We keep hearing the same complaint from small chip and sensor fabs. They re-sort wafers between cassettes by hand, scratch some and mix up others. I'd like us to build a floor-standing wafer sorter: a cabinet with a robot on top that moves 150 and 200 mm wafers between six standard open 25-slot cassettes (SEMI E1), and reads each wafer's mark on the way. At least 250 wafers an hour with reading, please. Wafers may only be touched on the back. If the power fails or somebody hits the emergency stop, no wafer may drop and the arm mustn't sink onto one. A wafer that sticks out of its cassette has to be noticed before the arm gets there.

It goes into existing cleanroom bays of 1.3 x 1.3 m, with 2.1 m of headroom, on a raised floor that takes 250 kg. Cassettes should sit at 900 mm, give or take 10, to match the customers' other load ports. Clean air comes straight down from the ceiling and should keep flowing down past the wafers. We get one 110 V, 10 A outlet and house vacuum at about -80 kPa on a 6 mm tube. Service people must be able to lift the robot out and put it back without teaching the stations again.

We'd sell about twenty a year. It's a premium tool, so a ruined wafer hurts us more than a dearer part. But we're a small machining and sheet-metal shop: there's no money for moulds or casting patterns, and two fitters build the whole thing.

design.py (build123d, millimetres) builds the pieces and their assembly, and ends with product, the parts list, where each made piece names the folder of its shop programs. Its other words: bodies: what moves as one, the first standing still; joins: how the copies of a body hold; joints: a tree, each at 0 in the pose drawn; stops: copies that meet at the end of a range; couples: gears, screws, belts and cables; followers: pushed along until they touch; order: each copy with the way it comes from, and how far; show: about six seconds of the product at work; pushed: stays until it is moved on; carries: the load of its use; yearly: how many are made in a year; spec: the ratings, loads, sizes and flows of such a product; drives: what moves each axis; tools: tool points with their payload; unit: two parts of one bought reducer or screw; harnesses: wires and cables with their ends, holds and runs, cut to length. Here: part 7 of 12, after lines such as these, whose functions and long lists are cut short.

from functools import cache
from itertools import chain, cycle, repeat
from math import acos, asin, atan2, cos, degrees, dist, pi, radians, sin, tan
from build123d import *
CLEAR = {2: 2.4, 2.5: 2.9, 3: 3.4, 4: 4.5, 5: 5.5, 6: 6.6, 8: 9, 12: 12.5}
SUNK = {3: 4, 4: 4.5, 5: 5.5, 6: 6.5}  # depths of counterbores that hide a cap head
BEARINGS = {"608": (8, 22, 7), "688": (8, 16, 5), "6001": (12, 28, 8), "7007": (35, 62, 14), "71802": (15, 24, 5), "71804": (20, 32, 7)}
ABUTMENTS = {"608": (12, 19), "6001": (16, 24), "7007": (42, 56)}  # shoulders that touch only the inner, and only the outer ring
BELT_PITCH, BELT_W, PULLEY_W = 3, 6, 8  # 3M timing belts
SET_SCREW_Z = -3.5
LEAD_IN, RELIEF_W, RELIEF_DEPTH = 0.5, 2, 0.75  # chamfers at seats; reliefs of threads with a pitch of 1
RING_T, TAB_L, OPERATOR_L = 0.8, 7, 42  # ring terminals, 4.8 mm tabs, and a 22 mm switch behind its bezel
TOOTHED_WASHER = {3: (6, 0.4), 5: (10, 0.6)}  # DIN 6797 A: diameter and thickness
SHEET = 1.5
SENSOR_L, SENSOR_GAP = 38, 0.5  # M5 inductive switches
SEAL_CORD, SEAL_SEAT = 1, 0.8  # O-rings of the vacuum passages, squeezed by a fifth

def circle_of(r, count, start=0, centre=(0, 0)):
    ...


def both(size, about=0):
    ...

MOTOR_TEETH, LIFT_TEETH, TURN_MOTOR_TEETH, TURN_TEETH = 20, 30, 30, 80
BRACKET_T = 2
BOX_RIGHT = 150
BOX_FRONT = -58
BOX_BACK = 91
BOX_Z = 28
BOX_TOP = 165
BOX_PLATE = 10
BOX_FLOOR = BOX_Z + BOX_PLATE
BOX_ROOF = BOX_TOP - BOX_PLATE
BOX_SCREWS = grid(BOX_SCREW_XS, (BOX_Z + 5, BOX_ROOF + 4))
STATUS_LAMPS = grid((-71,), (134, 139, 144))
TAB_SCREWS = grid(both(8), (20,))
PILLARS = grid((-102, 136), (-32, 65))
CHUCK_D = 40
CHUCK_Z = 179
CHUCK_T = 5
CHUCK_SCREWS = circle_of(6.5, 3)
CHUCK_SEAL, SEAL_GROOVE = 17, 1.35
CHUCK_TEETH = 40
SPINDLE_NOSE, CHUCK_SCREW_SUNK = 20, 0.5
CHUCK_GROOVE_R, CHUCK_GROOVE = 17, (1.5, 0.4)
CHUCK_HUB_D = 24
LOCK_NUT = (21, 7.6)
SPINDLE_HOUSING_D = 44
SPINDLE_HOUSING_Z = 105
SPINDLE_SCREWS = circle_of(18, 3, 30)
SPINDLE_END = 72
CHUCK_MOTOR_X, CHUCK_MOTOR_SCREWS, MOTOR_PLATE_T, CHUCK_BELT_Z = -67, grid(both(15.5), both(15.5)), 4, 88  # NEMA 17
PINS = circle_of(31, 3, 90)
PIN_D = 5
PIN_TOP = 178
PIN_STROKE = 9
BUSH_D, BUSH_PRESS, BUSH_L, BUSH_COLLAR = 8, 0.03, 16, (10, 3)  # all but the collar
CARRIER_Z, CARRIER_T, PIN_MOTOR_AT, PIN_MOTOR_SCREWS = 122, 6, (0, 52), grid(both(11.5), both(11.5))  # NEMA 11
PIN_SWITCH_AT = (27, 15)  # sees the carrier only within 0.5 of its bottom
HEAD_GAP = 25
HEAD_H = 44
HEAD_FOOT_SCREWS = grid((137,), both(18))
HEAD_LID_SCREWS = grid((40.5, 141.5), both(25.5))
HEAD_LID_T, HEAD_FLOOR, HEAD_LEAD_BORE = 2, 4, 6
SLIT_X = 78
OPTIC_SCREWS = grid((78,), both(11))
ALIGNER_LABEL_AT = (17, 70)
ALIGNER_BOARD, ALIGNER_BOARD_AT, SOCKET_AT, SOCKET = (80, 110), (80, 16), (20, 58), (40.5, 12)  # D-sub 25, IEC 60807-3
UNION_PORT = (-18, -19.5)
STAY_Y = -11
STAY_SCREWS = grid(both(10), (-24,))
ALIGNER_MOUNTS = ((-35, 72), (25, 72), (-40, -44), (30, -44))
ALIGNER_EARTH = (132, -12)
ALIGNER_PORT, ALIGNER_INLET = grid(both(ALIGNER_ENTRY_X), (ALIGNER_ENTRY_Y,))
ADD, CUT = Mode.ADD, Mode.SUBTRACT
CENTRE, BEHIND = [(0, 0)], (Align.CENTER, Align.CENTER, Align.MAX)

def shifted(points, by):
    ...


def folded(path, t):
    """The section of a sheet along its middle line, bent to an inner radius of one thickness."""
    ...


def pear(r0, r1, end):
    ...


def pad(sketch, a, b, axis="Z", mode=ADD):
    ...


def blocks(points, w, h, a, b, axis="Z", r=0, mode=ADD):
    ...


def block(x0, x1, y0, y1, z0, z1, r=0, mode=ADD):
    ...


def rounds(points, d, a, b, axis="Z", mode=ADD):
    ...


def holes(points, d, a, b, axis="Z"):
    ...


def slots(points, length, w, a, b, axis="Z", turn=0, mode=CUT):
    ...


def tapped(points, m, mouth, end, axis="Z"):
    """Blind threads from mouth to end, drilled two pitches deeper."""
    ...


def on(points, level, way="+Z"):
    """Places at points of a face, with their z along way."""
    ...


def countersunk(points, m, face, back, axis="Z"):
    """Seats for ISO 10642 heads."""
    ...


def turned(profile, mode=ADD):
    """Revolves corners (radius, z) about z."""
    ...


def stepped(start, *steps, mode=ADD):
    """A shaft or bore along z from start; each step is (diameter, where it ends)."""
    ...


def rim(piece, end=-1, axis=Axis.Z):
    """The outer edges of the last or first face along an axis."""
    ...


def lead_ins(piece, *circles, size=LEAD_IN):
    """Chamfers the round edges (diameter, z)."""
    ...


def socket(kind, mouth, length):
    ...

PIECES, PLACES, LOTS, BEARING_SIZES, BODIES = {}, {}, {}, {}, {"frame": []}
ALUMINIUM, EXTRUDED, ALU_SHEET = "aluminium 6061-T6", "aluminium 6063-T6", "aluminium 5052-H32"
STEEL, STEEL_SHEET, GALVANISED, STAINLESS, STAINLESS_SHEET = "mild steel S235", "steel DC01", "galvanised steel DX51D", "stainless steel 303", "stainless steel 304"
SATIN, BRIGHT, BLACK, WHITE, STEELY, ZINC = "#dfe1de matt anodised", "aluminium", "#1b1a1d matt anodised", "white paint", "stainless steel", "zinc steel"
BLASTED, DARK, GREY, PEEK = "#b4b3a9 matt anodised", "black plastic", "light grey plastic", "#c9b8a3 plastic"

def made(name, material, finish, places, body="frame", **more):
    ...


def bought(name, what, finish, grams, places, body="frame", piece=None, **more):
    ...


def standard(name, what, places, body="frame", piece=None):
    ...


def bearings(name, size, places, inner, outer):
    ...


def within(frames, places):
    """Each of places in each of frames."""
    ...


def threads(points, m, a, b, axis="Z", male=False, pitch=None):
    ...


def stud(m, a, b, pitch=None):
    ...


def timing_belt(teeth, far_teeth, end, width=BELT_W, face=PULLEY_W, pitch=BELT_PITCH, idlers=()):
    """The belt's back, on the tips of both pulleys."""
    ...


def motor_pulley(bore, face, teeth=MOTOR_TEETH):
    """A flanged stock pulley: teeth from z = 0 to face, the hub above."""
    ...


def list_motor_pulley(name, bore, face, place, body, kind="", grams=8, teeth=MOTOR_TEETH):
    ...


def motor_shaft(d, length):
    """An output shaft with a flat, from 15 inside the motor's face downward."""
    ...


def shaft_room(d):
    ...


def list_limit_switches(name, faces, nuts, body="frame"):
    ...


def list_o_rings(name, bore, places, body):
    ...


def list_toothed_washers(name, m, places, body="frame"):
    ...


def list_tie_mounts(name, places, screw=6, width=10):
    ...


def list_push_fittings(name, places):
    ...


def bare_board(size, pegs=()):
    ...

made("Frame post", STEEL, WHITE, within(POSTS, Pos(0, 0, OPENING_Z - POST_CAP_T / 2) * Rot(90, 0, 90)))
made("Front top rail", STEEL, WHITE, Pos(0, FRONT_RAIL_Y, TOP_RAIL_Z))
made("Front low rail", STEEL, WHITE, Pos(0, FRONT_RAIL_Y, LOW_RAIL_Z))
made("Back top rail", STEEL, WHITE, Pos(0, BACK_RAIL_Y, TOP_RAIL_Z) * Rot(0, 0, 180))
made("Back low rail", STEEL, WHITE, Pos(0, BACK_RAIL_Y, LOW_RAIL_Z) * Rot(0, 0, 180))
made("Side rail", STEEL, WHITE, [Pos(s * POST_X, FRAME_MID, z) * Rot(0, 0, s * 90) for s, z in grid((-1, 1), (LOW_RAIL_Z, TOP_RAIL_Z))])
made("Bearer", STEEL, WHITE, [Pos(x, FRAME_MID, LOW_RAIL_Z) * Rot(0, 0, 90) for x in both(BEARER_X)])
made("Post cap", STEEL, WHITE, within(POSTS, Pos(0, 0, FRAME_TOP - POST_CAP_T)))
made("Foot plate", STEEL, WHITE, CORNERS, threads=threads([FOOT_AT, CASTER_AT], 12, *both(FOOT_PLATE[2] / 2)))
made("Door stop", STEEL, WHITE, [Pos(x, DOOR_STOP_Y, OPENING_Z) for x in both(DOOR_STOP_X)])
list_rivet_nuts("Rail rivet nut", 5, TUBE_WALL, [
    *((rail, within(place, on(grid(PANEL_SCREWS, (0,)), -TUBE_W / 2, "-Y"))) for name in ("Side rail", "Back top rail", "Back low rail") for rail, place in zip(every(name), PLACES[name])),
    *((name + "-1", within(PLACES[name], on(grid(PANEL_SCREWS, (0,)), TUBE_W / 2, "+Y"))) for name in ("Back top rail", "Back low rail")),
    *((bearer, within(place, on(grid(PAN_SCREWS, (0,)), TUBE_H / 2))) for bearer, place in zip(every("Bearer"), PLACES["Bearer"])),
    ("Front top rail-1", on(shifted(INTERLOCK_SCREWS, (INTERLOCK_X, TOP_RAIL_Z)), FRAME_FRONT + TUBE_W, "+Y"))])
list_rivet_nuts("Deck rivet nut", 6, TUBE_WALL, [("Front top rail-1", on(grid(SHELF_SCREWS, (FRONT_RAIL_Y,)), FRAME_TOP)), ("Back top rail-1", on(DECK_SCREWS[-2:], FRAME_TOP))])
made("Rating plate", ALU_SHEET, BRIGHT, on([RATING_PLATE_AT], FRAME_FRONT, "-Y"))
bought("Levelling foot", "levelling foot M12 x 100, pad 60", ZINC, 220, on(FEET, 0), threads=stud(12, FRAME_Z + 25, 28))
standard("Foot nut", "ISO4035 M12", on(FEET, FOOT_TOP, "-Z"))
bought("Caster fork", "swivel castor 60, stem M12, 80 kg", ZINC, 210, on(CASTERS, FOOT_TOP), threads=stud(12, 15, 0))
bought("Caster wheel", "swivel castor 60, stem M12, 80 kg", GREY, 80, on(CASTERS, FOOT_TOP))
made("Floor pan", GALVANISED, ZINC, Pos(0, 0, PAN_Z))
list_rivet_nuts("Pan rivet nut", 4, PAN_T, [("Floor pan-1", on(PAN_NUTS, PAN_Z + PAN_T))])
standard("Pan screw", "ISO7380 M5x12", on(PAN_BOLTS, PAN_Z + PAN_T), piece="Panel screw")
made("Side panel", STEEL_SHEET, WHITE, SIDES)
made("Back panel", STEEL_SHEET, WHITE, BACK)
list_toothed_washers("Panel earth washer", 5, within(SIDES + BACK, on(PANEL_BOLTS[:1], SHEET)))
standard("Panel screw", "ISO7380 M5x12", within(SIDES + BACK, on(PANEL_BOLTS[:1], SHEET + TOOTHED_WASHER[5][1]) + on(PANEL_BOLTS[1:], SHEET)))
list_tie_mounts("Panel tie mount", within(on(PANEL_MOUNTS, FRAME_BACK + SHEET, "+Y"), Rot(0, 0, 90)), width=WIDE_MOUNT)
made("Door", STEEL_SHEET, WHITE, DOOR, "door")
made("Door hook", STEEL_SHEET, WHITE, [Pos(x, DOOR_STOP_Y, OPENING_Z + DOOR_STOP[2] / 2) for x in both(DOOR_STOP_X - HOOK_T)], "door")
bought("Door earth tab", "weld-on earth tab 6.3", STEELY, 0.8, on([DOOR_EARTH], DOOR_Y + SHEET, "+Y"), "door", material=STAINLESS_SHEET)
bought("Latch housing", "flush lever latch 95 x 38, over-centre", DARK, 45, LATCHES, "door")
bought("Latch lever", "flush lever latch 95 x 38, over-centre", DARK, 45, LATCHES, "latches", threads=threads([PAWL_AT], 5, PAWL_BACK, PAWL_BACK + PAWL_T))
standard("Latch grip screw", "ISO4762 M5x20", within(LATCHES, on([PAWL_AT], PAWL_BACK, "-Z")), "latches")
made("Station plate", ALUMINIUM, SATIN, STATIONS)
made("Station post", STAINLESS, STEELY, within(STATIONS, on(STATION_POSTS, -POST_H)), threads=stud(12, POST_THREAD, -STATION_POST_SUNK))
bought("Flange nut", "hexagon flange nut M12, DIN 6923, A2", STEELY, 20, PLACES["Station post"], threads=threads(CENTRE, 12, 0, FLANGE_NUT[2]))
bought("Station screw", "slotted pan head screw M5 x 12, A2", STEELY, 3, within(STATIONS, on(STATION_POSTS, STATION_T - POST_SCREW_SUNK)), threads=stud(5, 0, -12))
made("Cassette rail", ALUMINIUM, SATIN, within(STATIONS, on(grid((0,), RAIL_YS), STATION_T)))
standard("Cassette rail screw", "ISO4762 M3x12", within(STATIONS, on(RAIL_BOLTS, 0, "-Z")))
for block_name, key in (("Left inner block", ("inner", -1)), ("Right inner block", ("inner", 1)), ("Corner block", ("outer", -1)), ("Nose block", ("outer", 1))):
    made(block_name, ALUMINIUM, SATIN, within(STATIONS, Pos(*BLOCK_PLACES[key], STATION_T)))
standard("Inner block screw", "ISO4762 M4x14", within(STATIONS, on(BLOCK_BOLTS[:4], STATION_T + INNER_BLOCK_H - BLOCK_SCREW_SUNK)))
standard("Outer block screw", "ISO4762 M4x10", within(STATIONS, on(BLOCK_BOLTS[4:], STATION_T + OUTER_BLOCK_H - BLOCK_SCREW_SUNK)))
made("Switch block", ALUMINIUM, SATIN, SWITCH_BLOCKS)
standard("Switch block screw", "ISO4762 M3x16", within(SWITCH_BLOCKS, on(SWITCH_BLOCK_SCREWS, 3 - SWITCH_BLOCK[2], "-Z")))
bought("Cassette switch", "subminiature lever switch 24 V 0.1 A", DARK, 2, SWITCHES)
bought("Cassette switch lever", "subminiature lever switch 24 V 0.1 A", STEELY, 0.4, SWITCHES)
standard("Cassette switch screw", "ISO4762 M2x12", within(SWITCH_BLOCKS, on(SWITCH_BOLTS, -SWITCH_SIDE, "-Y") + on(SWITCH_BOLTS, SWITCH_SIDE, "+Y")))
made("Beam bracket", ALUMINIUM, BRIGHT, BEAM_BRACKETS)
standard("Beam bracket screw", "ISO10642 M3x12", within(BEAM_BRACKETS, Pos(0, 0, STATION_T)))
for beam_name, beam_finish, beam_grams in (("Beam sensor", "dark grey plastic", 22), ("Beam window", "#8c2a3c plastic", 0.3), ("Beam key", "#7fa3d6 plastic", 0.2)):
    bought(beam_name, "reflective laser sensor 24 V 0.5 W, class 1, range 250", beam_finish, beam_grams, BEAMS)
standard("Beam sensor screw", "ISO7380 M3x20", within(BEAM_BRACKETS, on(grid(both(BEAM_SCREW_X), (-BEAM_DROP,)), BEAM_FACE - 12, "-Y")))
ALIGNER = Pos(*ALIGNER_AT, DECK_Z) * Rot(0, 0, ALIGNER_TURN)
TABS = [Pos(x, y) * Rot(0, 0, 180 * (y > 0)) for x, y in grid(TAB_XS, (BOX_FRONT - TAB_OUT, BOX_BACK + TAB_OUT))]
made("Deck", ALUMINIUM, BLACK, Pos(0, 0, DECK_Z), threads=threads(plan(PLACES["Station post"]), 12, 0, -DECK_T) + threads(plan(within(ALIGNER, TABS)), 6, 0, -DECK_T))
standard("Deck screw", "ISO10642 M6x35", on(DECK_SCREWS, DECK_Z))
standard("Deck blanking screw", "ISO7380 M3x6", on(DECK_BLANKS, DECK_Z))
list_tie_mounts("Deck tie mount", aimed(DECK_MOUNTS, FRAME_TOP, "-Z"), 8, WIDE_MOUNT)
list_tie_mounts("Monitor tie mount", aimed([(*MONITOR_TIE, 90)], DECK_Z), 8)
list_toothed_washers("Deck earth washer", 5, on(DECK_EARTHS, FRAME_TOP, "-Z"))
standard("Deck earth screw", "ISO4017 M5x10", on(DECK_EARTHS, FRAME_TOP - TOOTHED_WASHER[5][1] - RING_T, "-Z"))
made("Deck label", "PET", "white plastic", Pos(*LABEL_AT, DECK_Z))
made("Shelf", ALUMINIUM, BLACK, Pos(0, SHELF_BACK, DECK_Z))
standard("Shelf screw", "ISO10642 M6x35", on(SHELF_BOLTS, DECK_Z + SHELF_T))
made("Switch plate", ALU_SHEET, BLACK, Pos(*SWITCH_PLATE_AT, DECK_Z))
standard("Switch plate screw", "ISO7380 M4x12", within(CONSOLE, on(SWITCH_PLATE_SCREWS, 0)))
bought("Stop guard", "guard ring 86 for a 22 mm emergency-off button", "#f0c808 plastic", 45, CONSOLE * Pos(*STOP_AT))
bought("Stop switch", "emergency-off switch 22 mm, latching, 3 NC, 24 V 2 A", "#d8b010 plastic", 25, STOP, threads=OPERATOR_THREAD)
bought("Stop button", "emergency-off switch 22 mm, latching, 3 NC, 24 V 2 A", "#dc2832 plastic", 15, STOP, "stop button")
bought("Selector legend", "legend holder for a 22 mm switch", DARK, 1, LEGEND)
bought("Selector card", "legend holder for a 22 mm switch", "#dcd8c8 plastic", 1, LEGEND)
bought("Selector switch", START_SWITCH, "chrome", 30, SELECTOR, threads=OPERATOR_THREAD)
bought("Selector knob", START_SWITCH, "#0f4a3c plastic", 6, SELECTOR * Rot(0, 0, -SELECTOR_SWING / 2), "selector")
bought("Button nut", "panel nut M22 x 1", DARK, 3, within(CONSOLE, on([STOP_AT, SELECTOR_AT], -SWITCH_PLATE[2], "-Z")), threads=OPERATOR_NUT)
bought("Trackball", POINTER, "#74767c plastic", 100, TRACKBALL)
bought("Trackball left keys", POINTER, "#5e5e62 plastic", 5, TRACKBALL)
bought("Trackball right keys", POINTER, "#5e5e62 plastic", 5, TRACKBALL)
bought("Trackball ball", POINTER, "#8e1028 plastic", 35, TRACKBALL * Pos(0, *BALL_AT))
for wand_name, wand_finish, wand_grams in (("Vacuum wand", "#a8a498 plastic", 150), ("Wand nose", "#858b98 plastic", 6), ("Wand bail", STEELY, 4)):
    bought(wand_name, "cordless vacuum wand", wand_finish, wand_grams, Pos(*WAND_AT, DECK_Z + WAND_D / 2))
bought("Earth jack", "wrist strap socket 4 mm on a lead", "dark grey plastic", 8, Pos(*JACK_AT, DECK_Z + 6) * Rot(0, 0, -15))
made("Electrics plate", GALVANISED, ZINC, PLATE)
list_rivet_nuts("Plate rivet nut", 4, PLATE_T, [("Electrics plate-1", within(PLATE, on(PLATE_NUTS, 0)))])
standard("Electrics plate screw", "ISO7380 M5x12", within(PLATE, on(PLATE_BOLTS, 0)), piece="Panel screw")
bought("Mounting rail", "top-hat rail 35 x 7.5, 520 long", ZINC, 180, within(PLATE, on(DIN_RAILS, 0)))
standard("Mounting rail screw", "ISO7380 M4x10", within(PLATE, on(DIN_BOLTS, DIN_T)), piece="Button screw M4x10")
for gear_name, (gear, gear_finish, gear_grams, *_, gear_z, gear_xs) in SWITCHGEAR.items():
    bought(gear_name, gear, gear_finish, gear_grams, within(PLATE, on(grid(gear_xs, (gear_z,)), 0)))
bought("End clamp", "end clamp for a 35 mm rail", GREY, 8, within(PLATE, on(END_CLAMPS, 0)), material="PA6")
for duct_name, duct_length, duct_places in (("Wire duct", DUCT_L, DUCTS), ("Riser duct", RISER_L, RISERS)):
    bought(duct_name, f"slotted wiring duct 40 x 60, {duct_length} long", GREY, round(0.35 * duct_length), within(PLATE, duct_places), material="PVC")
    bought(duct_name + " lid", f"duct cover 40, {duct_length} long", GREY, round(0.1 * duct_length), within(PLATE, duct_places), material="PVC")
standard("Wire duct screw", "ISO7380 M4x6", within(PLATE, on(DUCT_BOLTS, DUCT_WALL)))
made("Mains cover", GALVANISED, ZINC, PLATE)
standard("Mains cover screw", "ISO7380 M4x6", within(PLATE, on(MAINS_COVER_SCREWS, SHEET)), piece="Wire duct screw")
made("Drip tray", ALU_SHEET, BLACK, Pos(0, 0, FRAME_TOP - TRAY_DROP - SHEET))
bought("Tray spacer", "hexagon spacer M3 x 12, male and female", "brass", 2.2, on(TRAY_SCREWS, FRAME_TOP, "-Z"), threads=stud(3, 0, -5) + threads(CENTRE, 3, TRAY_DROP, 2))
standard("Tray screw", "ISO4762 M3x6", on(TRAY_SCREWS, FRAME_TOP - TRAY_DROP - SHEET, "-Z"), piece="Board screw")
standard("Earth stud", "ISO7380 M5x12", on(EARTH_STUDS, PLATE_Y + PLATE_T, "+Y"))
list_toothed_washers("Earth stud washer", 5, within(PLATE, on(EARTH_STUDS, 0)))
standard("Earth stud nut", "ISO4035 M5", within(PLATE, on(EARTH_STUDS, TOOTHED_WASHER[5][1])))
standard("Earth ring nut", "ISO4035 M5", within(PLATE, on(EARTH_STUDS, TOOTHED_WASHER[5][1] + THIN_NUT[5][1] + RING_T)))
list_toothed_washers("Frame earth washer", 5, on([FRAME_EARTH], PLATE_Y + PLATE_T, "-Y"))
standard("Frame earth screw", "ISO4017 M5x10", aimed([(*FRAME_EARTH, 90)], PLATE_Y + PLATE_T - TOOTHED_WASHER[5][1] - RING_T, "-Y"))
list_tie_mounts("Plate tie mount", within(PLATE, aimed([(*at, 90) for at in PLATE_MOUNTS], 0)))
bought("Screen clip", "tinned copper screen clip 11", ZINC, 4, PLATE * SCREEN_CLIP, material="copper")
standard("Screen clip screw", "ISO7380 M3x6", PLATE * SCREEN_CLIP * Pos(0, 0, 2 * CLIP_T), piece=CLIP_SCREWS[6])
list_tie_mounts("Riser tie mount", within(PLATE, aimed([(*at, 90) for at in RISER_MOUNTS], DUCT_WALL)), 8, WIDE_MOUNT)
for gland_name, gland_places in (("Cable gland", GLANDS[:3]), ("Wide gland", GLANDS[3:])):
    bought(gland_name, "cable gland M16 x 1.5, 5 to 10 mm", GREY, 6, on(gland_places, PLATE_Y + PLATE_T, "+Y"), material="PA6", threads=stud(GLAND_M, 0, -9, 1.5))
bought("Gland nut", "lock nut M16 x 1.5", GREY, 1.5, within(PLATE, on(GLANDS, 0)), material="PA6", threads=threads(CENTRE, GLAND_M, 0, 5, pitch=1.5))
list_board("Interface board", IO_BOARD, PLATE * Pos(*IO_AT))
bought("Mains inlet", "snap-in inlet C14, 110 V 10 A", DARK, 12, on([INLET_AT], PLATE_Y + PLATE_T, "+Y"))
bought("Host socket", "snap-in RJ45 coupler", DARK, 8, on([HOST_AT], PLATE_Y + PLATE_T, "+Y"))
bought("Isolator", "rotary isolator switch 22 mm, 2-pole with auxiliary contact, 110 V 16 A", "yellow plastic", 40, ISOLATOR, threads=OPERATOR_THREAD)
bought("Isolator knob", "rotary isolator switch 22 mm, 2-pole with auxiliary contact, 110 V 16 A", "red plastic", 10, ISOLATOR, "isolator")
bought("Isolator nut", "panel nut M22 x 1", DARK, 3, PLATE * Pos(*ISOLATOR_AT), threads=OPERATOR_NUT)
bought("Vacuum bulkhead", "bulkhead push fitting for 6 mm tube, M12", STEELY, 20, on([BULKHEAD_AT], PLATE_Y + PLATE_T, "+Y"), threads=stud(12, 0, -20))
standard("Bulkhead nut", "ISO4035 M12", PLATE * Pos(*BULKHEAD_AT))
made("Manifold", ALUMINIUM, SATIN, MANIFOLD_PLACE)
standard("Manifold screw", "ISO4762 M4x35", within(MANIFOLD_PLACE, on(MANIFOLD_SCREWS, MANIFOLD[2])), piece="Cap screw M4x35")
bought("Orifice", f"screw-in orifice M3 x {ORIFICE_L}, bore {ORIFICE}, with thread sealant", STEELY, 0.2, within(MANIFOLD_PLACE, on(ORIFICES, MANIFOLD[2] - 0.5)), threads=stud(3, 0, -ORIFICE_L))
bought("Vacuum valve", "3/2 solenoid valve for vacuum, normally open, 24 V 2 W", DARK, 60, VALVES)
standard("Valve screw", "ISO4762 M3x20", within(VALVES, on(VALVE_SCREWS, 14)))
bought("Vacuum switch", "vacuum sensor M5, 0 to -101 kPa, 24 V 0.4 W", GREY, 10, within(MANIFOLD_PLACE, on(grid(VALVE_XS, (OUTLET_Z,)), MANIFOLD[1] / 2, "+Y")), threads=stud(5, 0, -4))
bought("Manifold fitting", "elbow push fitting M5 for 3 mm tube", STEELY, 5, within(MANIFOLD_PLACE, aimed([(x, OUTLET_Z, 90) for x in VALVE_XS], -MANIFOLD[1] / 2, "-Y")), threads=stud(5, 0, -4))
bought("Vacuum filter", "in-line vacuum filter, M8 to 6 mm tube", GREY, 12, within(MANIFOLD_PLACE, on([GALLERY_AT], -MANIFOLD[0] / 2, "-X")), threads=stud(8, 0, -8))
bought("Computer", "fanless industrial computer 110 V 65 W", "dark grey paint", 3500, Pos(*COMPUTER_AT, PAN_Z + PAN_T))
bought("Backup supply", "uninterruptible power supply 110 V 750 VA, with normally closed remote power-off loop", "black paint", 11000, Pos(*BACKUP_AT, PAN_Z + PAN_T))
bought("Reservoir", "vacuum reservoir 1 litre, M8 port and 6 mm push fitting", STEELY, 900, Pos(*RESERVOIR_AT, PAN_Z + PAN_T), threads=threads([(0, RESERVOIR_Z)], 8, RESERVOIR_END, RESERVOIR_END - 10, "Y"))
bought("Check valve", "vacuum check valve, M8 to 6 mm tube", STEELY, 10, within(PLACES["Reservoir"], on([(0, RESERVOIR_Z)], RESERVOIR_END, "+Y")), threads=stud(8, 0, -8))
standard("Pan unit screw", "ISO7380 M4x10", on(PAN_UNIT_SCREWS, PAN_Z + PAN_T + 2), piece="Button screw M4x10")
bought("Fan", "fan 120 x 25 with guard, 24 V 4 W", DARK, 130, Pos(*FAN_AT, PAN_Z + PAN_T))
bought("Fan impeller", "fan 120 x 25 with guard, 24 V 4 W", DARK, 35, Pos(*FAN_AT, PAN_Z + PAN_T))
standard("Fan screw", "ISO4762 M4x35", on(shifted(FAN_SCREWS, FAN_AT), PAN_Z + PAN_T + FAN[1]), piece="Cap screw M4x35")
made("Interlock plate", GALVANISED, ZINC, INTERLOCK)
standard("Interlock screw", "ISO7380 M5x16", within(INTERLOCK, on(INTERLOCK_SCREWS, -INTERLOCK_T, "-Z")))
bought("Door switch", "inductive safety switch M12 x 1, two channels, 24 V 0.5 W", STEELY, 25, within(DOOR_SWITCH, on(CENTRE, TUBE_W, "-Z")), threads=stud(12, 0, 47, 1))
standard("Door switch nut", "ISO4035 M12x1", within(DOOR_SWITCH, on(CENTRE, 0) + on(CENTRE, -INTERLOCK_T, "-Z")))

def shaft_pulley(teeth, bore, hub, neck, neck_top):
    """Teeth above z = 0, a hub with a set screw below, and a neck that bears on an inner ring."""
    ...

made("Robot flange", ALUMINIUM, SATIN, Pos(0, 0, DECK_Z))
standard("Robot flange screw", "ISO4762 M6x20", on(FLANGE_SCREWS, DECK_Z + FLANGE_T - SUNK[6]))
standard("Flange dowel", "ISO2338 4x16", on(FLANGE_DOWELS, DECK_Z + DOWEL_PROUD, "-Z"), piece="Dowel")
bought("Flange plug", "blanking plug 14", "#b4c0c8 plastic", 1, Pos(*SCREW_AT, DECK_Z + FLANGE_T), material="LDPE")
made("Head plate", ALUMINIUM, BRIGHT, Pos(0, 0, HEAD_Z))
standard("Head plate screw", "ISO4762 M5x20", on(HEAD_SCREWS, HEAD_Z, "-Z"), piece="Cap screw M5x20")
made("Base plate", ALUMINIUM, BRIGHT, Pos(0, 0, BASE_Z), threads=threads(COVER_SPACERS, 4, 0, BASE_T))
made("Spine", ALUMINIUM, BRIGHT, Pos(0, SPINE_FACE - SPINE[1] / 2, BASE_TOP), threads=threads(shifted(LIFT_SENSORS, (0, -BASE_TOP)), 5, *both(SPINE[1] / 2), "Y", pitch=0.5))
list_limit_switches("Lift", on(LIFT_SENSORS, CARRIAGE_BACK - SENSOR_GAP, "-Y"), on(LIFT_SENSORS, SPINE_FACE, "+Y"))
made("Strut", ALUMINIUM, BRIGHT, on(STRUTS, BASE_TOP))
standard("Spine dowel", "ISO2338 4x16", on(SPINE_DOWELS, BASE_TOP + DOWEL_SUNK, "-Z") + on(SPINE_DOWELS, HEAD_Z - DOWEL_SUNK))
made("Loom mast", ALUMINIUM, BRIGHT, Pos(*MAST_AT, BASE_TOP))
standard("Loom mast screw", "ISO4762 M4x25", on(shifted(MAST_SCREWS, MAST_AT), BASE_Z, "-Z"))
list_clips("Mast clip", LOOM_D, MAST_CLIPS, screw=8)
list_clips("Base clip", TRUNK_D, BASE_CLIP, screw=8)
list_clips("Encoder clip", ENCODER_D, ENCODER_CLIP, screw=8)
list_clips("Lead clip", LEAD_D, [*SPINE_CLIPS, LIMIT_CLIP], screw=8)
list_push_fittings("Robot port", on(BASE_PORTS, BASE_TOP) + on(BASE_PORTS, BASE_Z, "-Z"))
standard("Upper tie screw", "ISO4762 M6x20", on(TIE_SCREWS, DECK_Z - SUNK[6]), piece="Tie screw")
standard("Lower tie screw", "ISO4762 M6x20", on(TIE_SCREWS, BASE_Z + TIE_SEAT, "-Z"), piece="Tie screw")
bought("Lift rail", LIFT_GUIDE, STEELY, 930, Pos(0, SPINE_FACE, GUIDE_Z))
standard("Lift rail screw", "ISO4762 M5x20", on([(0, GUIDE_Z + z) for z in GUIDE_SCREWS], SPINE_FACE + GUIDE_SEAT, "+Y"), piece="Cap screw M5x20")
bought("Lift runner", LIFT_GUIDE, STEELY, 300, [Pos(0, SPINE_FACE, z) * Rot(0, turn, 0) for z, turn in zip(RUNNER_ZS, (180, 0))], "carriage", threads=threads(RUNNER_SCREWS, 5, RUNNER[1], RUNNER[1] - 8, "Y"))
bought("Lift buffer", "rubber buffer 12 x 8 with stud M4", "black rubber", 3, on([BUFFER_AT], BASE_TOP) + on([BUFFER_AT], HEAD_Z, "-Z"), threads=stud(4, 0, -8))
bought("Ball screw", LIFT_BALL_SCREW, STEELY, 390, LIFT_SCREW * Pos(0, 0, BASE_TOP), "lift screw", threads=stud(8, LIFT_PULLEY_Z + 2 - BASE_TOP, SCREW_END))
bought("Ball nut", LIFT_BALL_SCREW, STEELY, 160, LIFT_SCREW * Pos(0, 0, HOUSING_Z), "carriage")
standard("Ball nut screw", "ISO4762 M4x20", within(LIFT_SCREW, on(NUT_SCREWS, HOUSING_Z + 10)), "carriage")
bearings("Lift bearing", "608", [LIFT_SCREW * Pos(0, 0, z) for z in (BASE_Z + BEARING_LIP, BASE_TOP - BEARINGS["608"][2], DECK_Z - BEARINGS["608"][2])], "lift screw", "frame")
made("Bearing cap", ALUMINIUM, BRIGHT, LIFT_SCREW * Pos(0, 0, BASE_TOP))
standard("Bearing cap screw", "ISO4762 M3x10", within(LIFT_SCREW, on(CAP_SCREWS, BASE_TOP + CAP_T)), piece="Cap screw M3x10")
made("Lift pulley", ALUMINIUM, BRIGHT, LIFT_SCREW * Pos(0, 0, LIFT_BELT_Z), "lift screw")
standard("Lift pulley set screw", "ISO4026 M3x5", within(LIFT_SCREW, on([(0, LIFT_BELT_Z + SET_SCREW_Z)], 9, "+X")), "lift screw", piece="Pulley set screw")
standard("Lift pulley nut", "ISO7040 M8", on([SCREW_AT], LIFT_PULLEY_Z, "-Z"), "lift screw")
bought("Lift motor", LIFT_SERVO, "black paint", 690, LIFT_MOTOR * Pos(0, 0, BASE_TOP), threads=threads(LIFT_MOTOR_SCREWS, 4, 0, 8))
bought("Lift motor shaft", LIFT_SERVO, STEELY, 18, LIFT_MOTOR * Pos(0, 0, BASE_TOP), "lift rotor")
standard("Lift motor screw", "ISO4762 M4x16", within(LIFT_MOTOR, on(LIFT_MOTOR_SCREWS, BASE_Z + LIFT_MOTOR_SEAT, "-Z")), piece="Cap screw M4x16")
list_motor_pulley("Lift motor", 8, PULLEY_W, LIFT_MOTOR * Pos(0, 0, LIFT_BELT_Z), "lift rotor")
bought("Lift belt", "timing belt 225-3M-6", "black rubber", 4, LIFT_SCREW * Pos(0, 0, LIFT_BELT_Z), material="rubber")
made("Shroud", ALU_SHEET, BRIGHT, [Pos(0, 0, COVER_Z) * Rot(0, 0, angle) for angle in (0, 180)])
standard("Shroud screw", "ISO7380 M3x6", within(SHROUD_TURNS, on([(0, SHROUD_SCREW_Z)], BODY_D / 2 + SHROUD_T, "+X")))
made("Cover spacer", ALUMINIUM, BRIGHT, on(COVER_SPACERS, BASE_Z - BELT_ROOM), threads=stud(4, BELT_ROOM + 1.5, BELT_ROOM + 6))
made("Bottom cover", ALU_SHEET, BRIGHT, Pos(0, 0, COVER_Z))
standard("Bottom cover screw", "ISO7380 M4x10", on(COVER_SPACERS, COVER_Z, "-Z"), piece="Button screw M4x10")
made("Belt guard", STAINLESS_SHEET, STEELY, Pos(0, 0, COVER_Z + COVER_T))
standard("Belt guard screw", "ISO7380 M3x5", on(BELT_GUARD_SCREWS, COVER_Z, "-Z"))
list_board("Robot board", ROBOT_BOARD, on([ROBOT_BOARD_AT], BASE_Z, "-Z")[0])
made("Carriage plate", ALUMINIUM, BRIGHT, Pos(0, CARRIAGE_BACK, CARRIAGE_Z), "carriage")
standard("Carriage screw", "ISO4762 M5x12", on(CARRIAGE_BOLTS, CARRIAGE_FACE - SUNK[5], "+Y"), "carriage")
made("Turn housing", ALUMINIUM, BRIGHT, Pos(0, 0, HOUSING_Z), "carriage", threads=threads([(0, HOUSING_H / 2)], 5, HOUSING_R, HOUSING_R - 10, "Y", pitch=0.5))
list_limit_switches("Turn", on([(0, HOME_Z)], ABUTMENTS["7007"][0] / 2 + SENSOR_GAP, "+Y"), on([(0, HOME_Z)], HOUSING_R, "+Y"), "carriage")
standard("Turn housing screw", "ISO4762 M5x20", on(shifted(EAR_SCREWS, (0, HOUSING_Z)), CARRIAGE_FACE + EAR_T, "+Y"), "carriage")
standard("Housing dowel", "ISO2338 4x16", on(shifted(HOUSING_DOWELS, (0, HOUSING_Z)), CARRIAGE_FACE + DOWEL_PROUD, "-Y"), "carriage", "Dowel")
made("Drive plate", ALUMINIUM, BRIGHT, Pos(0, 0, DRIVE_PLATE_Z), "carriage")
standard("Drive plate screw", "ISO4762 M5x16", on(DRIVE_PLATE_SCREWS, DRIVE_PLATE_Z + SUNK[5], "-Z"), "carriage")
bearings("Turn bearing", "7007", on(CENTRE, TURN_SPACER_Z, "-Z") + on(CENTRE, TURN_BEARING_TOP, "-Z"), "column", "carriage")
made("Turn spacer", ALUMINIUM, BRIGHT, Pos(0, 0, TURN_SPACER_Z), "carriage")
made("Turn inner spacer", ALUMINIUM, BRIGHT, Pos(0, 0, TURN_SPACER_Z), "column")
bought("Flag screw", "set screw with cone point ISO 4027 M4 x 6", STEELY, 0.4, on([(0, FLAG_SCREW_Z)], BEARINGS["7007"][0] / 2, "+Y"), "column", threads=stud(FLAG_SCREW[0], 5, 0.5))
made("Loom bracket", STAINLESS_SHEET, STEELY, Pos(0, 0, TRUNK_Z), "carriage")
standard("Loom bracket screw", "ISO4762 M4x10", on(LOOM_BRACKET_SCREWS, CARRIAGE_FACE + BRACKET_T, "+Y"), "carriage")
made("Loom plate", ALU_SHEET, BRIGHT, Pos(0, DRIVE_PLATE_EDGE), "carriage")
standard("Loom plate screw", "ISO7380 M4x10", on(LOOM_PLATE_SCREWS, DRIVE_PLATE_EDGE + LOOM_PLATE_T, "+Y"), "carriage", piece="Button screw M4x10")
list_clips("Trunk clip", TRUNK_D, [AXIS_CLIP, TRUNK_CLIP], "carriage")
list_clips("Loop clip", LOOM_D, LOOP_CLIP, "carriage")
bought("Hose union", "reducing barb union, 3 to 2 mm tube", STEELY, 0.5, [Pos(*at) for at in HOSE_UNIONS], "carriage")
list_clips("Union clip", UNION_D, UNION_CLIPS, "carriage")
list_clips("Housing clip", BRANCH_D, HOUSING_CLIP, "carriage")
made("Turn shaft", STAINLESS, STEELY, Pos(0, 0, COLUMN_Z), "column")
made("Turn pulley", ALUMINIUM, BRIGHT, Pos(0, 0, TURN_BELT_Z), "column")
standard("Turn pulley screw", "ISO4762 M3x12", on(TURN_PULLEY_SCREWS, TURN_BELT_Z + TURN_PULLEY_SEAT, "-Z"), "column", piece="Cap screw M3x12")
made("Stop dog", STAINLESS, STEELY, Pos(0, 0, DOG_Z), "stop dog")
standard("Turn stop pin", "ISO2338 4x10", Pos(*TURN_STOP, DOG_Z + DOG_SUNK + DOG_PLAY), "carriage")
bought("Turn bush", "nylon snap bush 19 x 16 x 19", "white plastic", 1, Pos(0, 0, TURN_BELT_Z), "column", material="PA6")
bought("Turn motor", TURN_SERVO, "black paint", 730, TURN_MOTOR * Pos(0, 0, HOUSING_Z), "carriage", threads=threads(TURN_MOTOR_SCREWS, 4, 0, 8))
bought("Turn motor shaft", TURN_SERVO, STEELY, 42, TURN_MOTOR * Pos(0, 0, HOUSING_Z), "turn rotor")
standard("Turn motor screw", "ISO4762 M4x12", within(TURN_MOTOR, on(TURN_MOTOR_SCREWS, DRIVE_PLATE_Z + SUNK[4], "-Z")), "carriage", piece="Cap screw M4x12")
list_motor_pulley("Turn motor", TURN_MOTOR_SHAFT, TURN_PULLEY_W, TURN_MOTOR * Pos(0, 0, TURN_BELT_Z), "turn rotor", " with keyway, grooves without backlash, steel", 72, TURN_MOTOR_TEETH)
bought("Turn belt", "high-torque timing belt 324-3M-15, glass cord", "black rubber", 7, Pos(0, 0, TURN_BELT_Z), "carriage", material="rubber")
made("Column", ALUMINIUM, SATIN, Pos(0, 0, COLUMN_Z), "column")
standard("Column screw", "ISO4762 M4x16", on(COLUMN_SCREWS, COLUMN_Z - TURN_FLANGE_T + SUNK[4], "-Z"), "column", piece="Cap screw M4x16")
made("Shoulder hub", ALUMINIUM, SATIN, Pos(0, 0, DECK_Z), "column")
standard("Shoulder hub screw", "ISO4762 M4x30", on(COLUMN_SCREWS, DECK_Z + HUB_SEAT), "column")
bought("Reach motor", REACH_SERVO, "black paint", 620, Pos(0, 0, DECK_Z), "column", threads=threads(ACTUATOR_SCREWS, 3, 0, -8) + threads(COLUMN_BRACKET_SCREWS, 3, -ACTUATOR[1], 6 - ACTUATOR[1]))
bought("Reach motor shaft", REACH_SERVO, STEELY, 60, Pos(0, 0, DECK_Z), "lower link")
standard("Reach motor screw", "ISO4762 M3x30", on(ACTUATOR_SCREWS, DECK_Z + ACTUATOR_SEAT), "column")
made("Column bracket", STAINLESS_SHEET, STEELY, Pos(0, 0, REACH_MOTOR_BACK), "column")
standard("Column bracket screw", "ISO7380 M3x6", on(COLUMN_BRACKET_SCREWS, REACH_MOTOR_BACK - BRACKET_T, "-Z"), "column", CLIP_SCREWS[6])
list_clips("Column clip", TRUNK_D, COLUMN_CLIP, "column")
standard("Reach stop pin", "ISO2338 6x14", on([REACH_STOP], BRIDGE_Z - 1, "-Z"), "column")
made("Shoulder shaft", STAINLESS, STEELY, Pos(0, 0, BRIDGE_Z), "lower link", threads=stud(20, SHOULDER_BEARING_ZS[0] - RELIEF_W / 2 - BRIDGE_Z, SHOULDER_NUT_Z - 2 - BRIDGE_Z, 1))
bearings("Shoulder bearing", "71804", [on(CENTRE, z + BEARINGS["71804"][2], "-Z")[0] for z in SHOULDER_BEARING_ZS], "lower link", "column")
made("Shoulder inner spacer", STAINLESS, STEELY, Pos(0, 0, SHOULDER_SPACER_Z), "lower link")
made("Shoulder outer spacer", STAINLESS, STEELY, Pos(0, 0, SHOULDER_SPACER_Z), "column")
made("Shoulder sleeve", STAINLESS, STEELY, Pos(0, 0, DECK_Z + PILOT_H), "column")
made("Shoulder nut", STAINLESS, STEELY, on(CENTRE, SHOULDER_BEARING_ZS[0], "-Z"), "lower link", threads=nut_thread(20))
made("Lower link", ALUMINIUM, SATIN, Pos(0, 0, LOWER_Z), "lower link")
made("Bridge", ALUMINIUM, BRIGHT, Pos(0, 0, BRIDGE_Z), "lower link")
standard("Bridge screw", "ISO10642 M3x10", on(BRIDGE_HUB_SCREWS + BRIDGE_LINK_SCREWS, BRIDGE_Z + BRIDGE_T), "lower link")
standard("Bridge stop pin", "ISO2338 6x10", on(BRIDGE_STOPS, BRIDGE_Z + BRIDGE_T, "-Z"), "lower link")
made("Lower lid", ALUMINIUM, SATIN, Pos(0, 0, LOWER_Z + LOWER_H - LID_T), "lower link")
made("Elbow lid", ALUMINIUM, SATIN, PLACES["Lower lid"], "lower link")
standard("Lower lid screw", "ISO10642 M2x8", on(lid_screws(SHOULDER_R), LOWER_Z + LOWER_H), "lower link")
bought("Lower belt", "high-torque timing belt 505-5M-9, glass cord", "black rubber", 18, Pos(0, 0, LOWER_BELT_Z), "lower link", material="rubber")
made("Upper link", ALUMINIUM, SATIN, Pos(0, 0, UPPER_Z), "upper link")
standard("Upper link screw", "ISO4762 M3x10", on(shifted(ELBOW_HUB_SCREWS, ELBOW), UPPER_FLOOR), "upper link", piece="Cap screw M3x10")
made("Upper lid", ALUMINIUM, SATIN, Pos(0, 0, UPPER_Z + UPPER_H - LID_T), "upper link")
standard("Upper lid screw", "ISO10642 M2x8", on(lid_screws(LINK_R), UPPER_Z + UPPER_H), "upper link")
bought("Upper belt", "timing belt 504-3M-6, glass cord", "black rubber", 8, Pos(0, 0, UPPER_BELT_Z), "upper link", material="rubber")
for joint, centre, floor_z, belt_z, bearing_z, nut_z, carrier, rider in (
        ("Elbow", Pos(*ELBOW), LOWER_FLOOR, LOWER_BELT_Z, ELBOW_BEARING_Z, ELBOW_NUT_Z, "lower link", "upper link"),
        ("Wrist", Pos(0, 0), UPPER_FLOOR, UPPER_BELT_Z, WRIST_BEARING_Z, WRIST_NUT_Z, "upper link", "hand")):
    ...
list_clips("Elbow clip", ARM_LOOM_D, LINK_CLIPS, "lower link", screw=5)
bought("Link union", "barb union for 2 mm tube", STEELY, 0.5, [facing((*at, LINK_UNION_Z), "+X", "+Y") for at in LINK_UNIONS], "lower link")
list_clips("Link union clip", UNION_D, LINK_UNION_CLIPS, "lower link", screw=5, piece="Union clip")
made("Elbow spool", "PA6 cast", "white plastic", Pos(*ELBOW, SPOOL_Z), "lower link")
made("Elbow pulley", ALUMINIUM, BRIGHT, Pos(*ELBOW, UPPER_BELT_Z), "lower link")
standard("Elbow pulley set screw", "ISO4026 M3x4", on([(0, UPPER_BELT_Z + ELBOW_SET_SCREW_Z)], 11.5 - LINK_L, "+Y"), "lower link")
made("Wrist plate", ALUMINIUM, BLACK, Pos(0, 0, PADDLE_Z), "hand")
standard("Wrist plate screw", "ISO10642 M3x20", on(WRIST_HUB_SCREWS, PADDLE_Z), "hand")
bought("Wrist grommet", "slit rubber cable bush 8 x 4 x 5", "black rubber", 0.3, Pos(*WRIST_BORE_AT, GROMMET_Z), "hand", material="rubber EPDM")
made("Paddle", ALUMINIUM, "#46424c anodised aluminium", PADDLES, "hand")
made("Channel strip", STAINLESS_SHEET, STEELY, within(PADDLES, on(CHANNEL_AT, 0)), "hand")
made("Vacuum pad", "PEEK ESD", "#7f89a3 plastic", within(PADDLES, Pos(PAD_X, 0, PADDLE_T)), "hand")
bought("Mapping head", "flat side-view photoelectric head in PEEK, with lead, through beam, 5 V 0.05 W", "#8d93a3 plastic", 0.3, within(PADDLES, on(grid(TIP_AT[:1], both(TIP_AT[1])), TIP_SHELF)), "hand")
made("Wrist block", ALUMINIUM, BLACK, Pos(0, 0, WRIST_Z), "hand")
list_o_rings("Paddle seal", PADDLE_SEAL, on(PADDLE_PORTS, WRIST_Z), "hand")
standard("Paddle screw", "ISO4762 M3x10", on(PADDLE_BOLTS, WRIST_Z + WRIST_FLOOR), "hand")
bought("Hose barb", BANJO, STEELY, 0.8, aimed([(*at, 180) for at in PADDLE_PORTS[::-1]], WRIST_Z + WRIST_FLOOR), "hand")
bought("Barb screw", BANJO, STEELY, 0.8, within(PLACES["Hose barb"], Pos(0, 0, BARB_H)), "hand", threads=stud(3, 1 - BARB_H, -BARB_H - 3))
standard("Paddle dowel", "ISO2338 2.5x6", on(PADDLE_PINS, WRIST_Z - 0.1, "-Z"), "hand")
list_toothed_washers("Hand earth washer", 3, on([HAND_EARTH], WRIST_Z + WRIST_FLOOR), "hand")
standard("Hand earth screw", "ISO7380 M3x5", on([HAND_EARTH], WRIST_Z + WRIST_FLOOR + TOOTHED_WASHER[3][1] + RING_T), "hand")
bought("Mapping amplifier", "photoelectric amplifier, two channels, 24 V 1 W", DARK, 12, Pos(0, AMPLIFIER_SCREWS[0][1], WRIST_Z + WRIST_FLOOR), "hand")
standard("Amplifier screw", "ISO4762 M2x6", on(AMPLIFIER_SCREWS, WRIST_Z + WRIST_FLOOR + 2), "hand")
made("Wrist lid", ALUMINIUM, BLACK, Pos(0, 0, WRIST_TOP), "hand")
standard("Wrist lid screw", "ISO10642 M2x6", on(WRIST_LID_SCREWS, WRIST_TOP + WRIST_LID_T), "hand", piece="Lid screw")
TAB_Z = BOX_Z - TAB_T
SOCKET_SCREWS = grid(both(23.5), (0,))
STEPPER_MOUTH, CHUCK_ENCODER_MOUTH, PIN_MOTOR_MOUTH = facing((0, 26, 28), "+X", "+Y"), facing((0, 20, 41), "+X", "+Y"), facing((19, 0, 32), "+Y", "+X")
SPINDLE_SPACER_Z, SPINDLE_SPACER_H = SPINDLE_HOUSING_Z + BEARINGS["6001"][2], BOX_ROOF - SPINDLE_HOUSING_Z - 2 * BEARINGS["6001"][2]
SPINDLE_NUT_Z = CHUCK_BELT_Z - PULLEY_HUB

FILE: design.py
def make_spindle_nut():
    """A nylon ring in its collar locks it."""
    d, h = LOCK_NUT
    with BuildPart() as piece:
        stepped(0, (d - 3, 0.5), (d, h - 2.6), (d - 3, h))
        holes(CENTRE, BEARINGS["6001"][0], 0, h)
        blocks(circle_of(d / 2 + 0.2, 4), 3, 3, 0, h, mode=CUT)
    return piece.part


def make_chuck():
    t, r, (w, depth) = CHUCK_T, CHUCK_GROOVE_R, CHUCK_GROOVE
    with BuildPart() as piece:
        rounds(CENTRE, CHUCK_D, 0, t)
        turned([(r - w, t - depth), (r, t - depth), (r, t), (r - w, t)], CUT)  # vacuum grooves
        blocks(CENTRE, 2 * r - 2, w, t - depth, t, mode=CUT)
        turned(shifted([(0, 0), (SEAL_GROOVE, 0), (SEAL_GROOVE, SEAL_SEAT), (0, SEAL_SEAT)], (CHUCK_SEAL / 2, 0)), CUT)  # the O-ring goes round the screws too
        holes(CENTRE, 2.5, 0, t)
        holes(CHUCK_SCREWS, 4.5, t - CHUCK_SCREW_SUNK, t)
        countersunk(CHUCK_SCREWS, 2, t - CHUCK_SCREW_SUNK, 0)
    return piece.part


def make_chuck_pulley():
    return shaft_pulley(CHUCK_TEETH, BEARINGS["6001"][0], CHUCK_HUB_D, ABUTMENTS["6001"][0], SPINDLE_HOUSING_Z - CHUCK_BELT_Z)


def make_chuck_motor_plate():
    t = MOTOR_PLATE_T
    with BuildPart() as piece:
        block(CHUCK_MOTOR_X - 23, PIN_SWITCH_AT[0] + 8, -23, 23, 0, t, r=6)
        holes([PIN_SWITCH_AT], 5, 0, t)
        holes(CENTRE, ABUTMENTS["6001"][1], 0, t)
        slots([(CHUCK_MOTOR_X, 0)], 25, 23, 0, t)
        slots(shifted(CHUCK_MOTOR_SCREWS, (CHUCK_MOTOR_X, 0)), CLEAR[3] + 2, CLEAR[3], 0, t)  # tension the belt
        holes(SPINDLE_SCREWS, CLEAR[3], 0, t)
    return piece.part


def make_chuck_motor():
    with BuildPart() as piece:
        blocks(CENTRE, 42, 42, 0, 34, r=4)
        stepped(-2, (22, 34), (32, 46))
        holes(CHUCK_MOTOR_SCREWS, 3, 0, 5)
        socket("JST PH 4", STEPPER_MOUTH, 6)
        socket("JST GH 5", CHUCK_ENCODER_MOUTH, 6)
        shaft_room(5)
    return piece.part


def make_chuck_motor_shaft():
    return motor_shaft(5, 24)


def make_chuck_motor_pulley():
    return motor_pulley(5, PULLEY_W)


def make_chuck_belt():
    return timing_belt(CHUCK_TEETH, MOTOR_TEETH, (CHUCK_MOTOR_X, 0))


def make_union_rotor():
    with BuildPart() as piece:
        stepped(-16, (9, -12), (6, -5), (11, 0), (5, 5))
        holes(CENTRE, 2.5, -16, 5)
    return piece.part


def make_union_body():
    with BuildPart() as piece:
        rounds(CENTRE, 15, -24, -5.5)
        rounds([(0, UNION_PORT[1])], 8, 0, UNION_PORT[0], "Y")
        stepped(-22, (4, -16.05), (9.1, -11.95), (6.1, -5.5), mode=CUT)
        holes([(0, UNION_PORT[1])], 3, 0, UNION_PORT[0], "Y")
    return piece.part


def make_union_stay():
    """A fork round the union's port keeps its body from turning."""
    t, port = BRACKET_T, SPINDLE_END + UNION_PORT[1] - BOX_FLOOR
    with BuildPart() as piece:
        pad(folded([(STAY_SCREWS[0][1] - 6, t / 2), (STAY_Y, t / 2), (STAY_Y, port + 6)], t), -16, 16, "X")
        slots([(0, port + 6)], 20.4, 8.4, *both(t, STAY_Y), "Y", turn=90)
        holes(STAY_SCREWS, CLEAR[3], 0, t)
    return piece.part


def make_lift_pin():
    h = PIN_TOP - CARRIER_Z - CARRIER_T
    with BuildPart() as piece:
        rounds(CENTRE, PIN_D - 0.1, 0, h)
        chamfer(rim(piece), 0.8)
        tapped(CENTRE, 2.5, 0, 8)
    return piece.part


def make_pin_bush():
    with BuildPart() as piece:
        stepped(-BUSH_L, (BUSH_D + BUSH_PRESS, 0), BUSH_COLLAR)
        holes(CENTRE, PIN_D, -BUSH_L, BUSH_COLLAR[1])
        lead_ins(piece, (BUSH_D + BUSH_PRESS, -BUSH_L), size=0.4)
    return piece.part


def make_pin_carrier():
    with BuildPart() as piece:
        pad(pear(37, 8, PIN_MOTOR_AT), 0, CARRIER_T)
        holes(CENTRE, SPINDLE_HOUSING_D + 4, 0, CARRIER_T)
        holes(PINS, CLEAR[2.5], 0, CARRIER_T)
        holes([PIN_MOTOR_AT], 3, 0, CARRIER_T)
    return piece.part


def make_pin_actuator():
    with BuildPart() as piece:
        blocks(CENTRE, 28, 28, 0, 40, r=2)
        rounds(CENTRE, 16, 40, 68)
        stepped(45, (9.1, 49 + PIN_STROKE), (6.1, 68), mode=CUT)
        holes(PIN_MOTOR_SCREWS, 2.5, 0, 6)
        socket("JST PH 4", PIN_MOTOR_MOUTH, 6)
    return piece.part


def make_pin_actuator_rod():
    top = CARRIER_Z - BOX_FLOOR
    with BuildPart() as piece:
        stepped(45, (9, 49), (6, top), (3, top + CARRIER_T))
    return piece.part


def make_aligner_board():
    return bare_board(ALIGNER_BOARD)


def aligner(z, points=CENTRE, way="+Z"):
    return within(ALIGNER, on(points, z, way))


CHUCK_MOTOR = [(CHUCK_MOTOR_X, 0)]
CHUCK_STEPPER, PIN_STEPPER, UNION = "stepper motor NEMA 17, 24 V 8 W, 0.22 N m, with encoder", "captive stepper linear actuator 28, 24 V 4 W, stroke 9", "rotary union M5 for vacuum"
ALIGNER_SOCKET = aligner(BOX_RIGHT, [SOCKET_AT], "+X")
PILLAR_L = BOX_ROOF - BOX_FLOOR

made("Aligner top", ALUMINIUM, BRIGHT, aligner(BOX_ROOF), threads=threads(PILLARS, 4, 0, 7))
made("Aligner base", ALUMINIUM, BRIGHT, aligner(BOX_Z))
made("Aligner pillar", ALUMINIUM, BRIGHT, aligner(BOX_FLOOR, PILLARS), threads=stud(4, PILLAR_L + 1.5, PILLAR_L + 6))
standard("Aligner pillar screw", "ISO10642 M4x16", aligner(BOX_Z, PILLARS, "-Z"))
made("Aligner cover", ALU_SHEET, BLASTED, ALIGNER)
bought("Aligner lamp", "press-in panel LED 3 mm, 5 V 0.05 W", "#3a4038 plastic", 0.1, aligner(BOX_FRONT, STATUS_LAMPS, "-Y"))
made("Aligner back", ALU_SHEET, BLASTED, ALIGNER * Pos(0, BOX_BACK - SHEET))
standard("Aligner cover screw", "ISO7380 M2.5x6", aligner(BOX_FRONT, BOX_SCREWS, "-Y") + aligner(BOX_BACK, BOX_SCREWS, "+Y"))
bought("Aligner socket", "panel socket D-sub 25, female", STEELY, 12, ALIGNER_SOCKET)
standard("Aligner socket screw", "ISO4762 M3x6", within(ALIGNER_SOCKET, on(SOCKET_SCREWS, 1)))
standard("Aligner socket nut", "ISO4032 M3", within(ALIGNER_SOCKET, on(SOCKET_SCREWS, -SHEET, "-Z")))
bought("Aligner inlet", "panel plug M8, 6 pins, thread M10", STEELY, 8, aligner(BOX_Z, [ALIGNER_INLET], "-Z"), threads=stud(10, 0, -BOX_PLATE))
list_toothed_washers("Aligner earth washer", 3, aligner(BOX_FLOOR, [ALIGNER_EARTH]))
standard("Aligner earth screw", "ISO7380 M3x8", aligner(BOX_FLOOR + TOOTHED_WASHER[3][1] + RING_T, [ALIGNER_EARTH]))
list_tie_mounts("Aligner tie mount", aligner(BOX_ROOF, ALIGNER_MOUNTS, "-Z"), screw=8)
made("Aligner tab", ALUMINIUM, SATIN, within(aligner(TAB_Z), TABS))
standard("Aligner tab screw", "ISO4762 M4x12", within(PLACES["Aligner tab"], on(TAB_SCREWS, 0, "-Z")), piece="Cap screw M4x12")
made("Aligner foot", STAINLESS, STEELY, within(ALIGNER, TABS), threads=stud(6, -2, -12))
standard("Aligner foot screw", "ISO7380 M4x12", within(aligner(BOX_Z), TABS))
made("Aligner mask", ALU_SHEET, BLACK, aligner(BOX_TOP))
made("Aligner label", "PET", "white plastic", aligner(BOX_TOP, [ALIGNER_LABEL_AT]))
made("Sensor head", ALUMINIUM, BRIGHT, aligner(BOX_TOP))
standard("Sensor head screw", "ISO4762 M4x20", aligner(BOX_ROOF, HEAD_FOOT_SCREWS, "-Z"))
made("Sensor lid", ALUMINIUM, BRIGHT, aligner(BOX_TOP + HEAD_H))
standard("Sensor lid screw", "ISO10642 M2x6", aligner(BOX_TOP + HEAD_H + HEAD_LID_T, HEAD_LID_SCREWS), piece="Lid screw")
bought("Light bar", "collimated LED line light 62 mm, 5 V 0.5 W", DARK, 20, aligner(BOX_TOP + HEAD_GAP + HEAD_FLOOR, [(SLIT_X, 0)]))
standard("Light bar screw", "ISO4762 M3x6", aligner(BOX_TOP + HEAD_GAP + HEAD_FLOOR + 2, OPTIC_SCREWS))
bought("Line sensor", "CCD line sensor with lens array 62 mm, 5 V 0.5 W", DARK, 30, aligner(BOX_ROOF, [(SLIT_X, 0)], "-Z"))
standard("Line sensor screw", "ISO4762 M3x8", aligner(BOX_ROOF - 2, OPTIC_SCREWS, "-Z"), piece="Cap screw M3x8")
made("Spindle housing", ALUMINIUM, BRIGHT, aligner(SPINDLE_HOUSING_Z))
standard("Spindle housing screw", "ISO4762 M3x12", aligner(BOX_TOP - SUNK[3], SPINDLE_SCREWS), piece="Cap screw M3x12")
bearings("Spindle bearing", "6001", aligner(SPINDLE_HOUSING_Z + BEARINGS["6001"][2], way="-Z") + aligner(BOX_ROOF - BEARINGS["6001"][2]), "chuck", "frame")
made("Spindle inner spacer", STAINLESS, STEELY, aligner(SPINDLE_SPACER_Z), "chuck")
made("Spindle outer spacer", STAINLESS, STEELY, aligner(SPINDLE_SPACER_Z))
made("Spindle", STAINLESS, STEELY, aligner(CHUCK_Z), "chuck", threads=stud(12, SPINDLE_NUT_Z - RELIEF_W / 2 - CHUCK_Z, SPINDLE_END - CHUCK_Z, 1))
list_o_rings("Chuck seal", CHUCK_SEAL, aligner(CHUCK_Z), "chuck")
made("Chuck", "PEEK", PEEK, aligner(CHUCK_Z), "chuck")
standard("Chuck screw", "ISO10642 M2x8", aligner(CHUCK_Z + CHUCK_T - CHUCK_SCREW_SUNK, CHUCK_SCREWS), "chuck")
made("Chuck pulley", ALUMINIUM, BRIGHT, aligner(CHUCK_BELT_Z), "chuck")
standard("Chuck pulley set screw", "ISO4026 M3x5", aligner(11, [(0, CHUCK_BELT_Z + SET_SCREW_Z)], "+X"), "chuck", piece="Pulley set screw")
bought("Spindle nut", "self-locking slotted nut GUK M12 x 1", ZINC, 11, aligner(SPINDLE_NUT_Z, way="-Z"), "chuck", threads=threads(CENTRE, 12, 0, LOCK_NUT[1], pitch=1))

made("Chuck motor plate", ALUMINIUM, BRIGHT, aligner(SPINDLE_HOUSING_Z - MOTOR_PLATE_T), threads=threads([PIN_SWITCH_AT], 5, 0, MOTOR_PLATE_T, pitch=0.5))
list_limit_switches("Pin", aligner(CARRIER_Z - SENSOR_GAP, [PIN_SWITCH_AT], "-Z"), aligner(SPINDLE_HOUSING_Z - MOTOR_PLATE_T, [PIN_SWITCH_AT], "-Z"))
standard("Chuck motor plate screw", "ISO4762 M3x10", aligner(SPINDLE_HOUSING_Z - MOTOR_PLATE_T, SPINDLE_SCREWS, "-Z"), piece="Cap screw M3x10")
bought("Chuck motor", CHUCK_STEPPER, "black paint", 250, aligner(SPINDLE_HOUSING_Z, CHUCK_MOTOR), threads=threads(CHUCK_MOTOR_SCREWS, 3, 0, 5))
bought("Chuck motor shaft", CHUCK_STEPPER, STEELY, 8, aligner(SPINDLE_HOUSING_Z, CHUCK_MOTOR), "chuck rotor")
standard("Chuck motor screw", "ISO4762 M3x8", aligner(SPINDLE_HOUSING_Z - MOTOR_PLATE_T, shifted(CHUCK_MOTOR_SCREWS, CHUCK_MOTOR[0]), "-Z"), piece="Cap screw M3x8")
list_motor_pulley("Chuck motor", 5, PULLEY_W, aligner(CHUCK_BELT_Z + PULLEY_W, CHUCK_MOTOR, "-Z"), "chuck rotor")
bought("Chuck belt", "timing belt 225-3M-6", "black rubber", 4, aligner(CHUCK_BELT_Z), material="rubber")
bought("Union rotor", UNION, STEELY, 6, aligner(SPINDLE_END), "chuck", threads=stud(5, 0, 5))
bought("Union body", UNION, STEELY, 14, aligner(SPINDLE_END))
made("Union stay", STAINLESS_SHEET, STEELY, aligner(BOX_FLOOR))
standard("Union stay screw", "ISO7380 M3x8", aligner(BOX_FLOOR + BRACKET_T, STAY_SCREWS))
bought("Aligner fitting", "elbow push fitting M5 for 3 mm tube", STEELY, 5, within(aligner(BOX_FLOOR, [ALIGNER_PORT]), Rot(0, 0, -90)), threads=stud(5, 0, -4))
list_push_fittings("Aligner port", aligner(BOX_Z, [ALIGNER_PORT], "-Z"))
made("Pin bush", STAINLESS, STEELY, aligner(BOX_TOP, PINS))
made("Lift pin", "PEEK", PEEK, aligner(CARRIER_Z + CARRIER_T, PINS), "pins")
made("Pin carrier", ALUMINIUM, BRIGHT, aligner(CARRIER_Z), "pins")
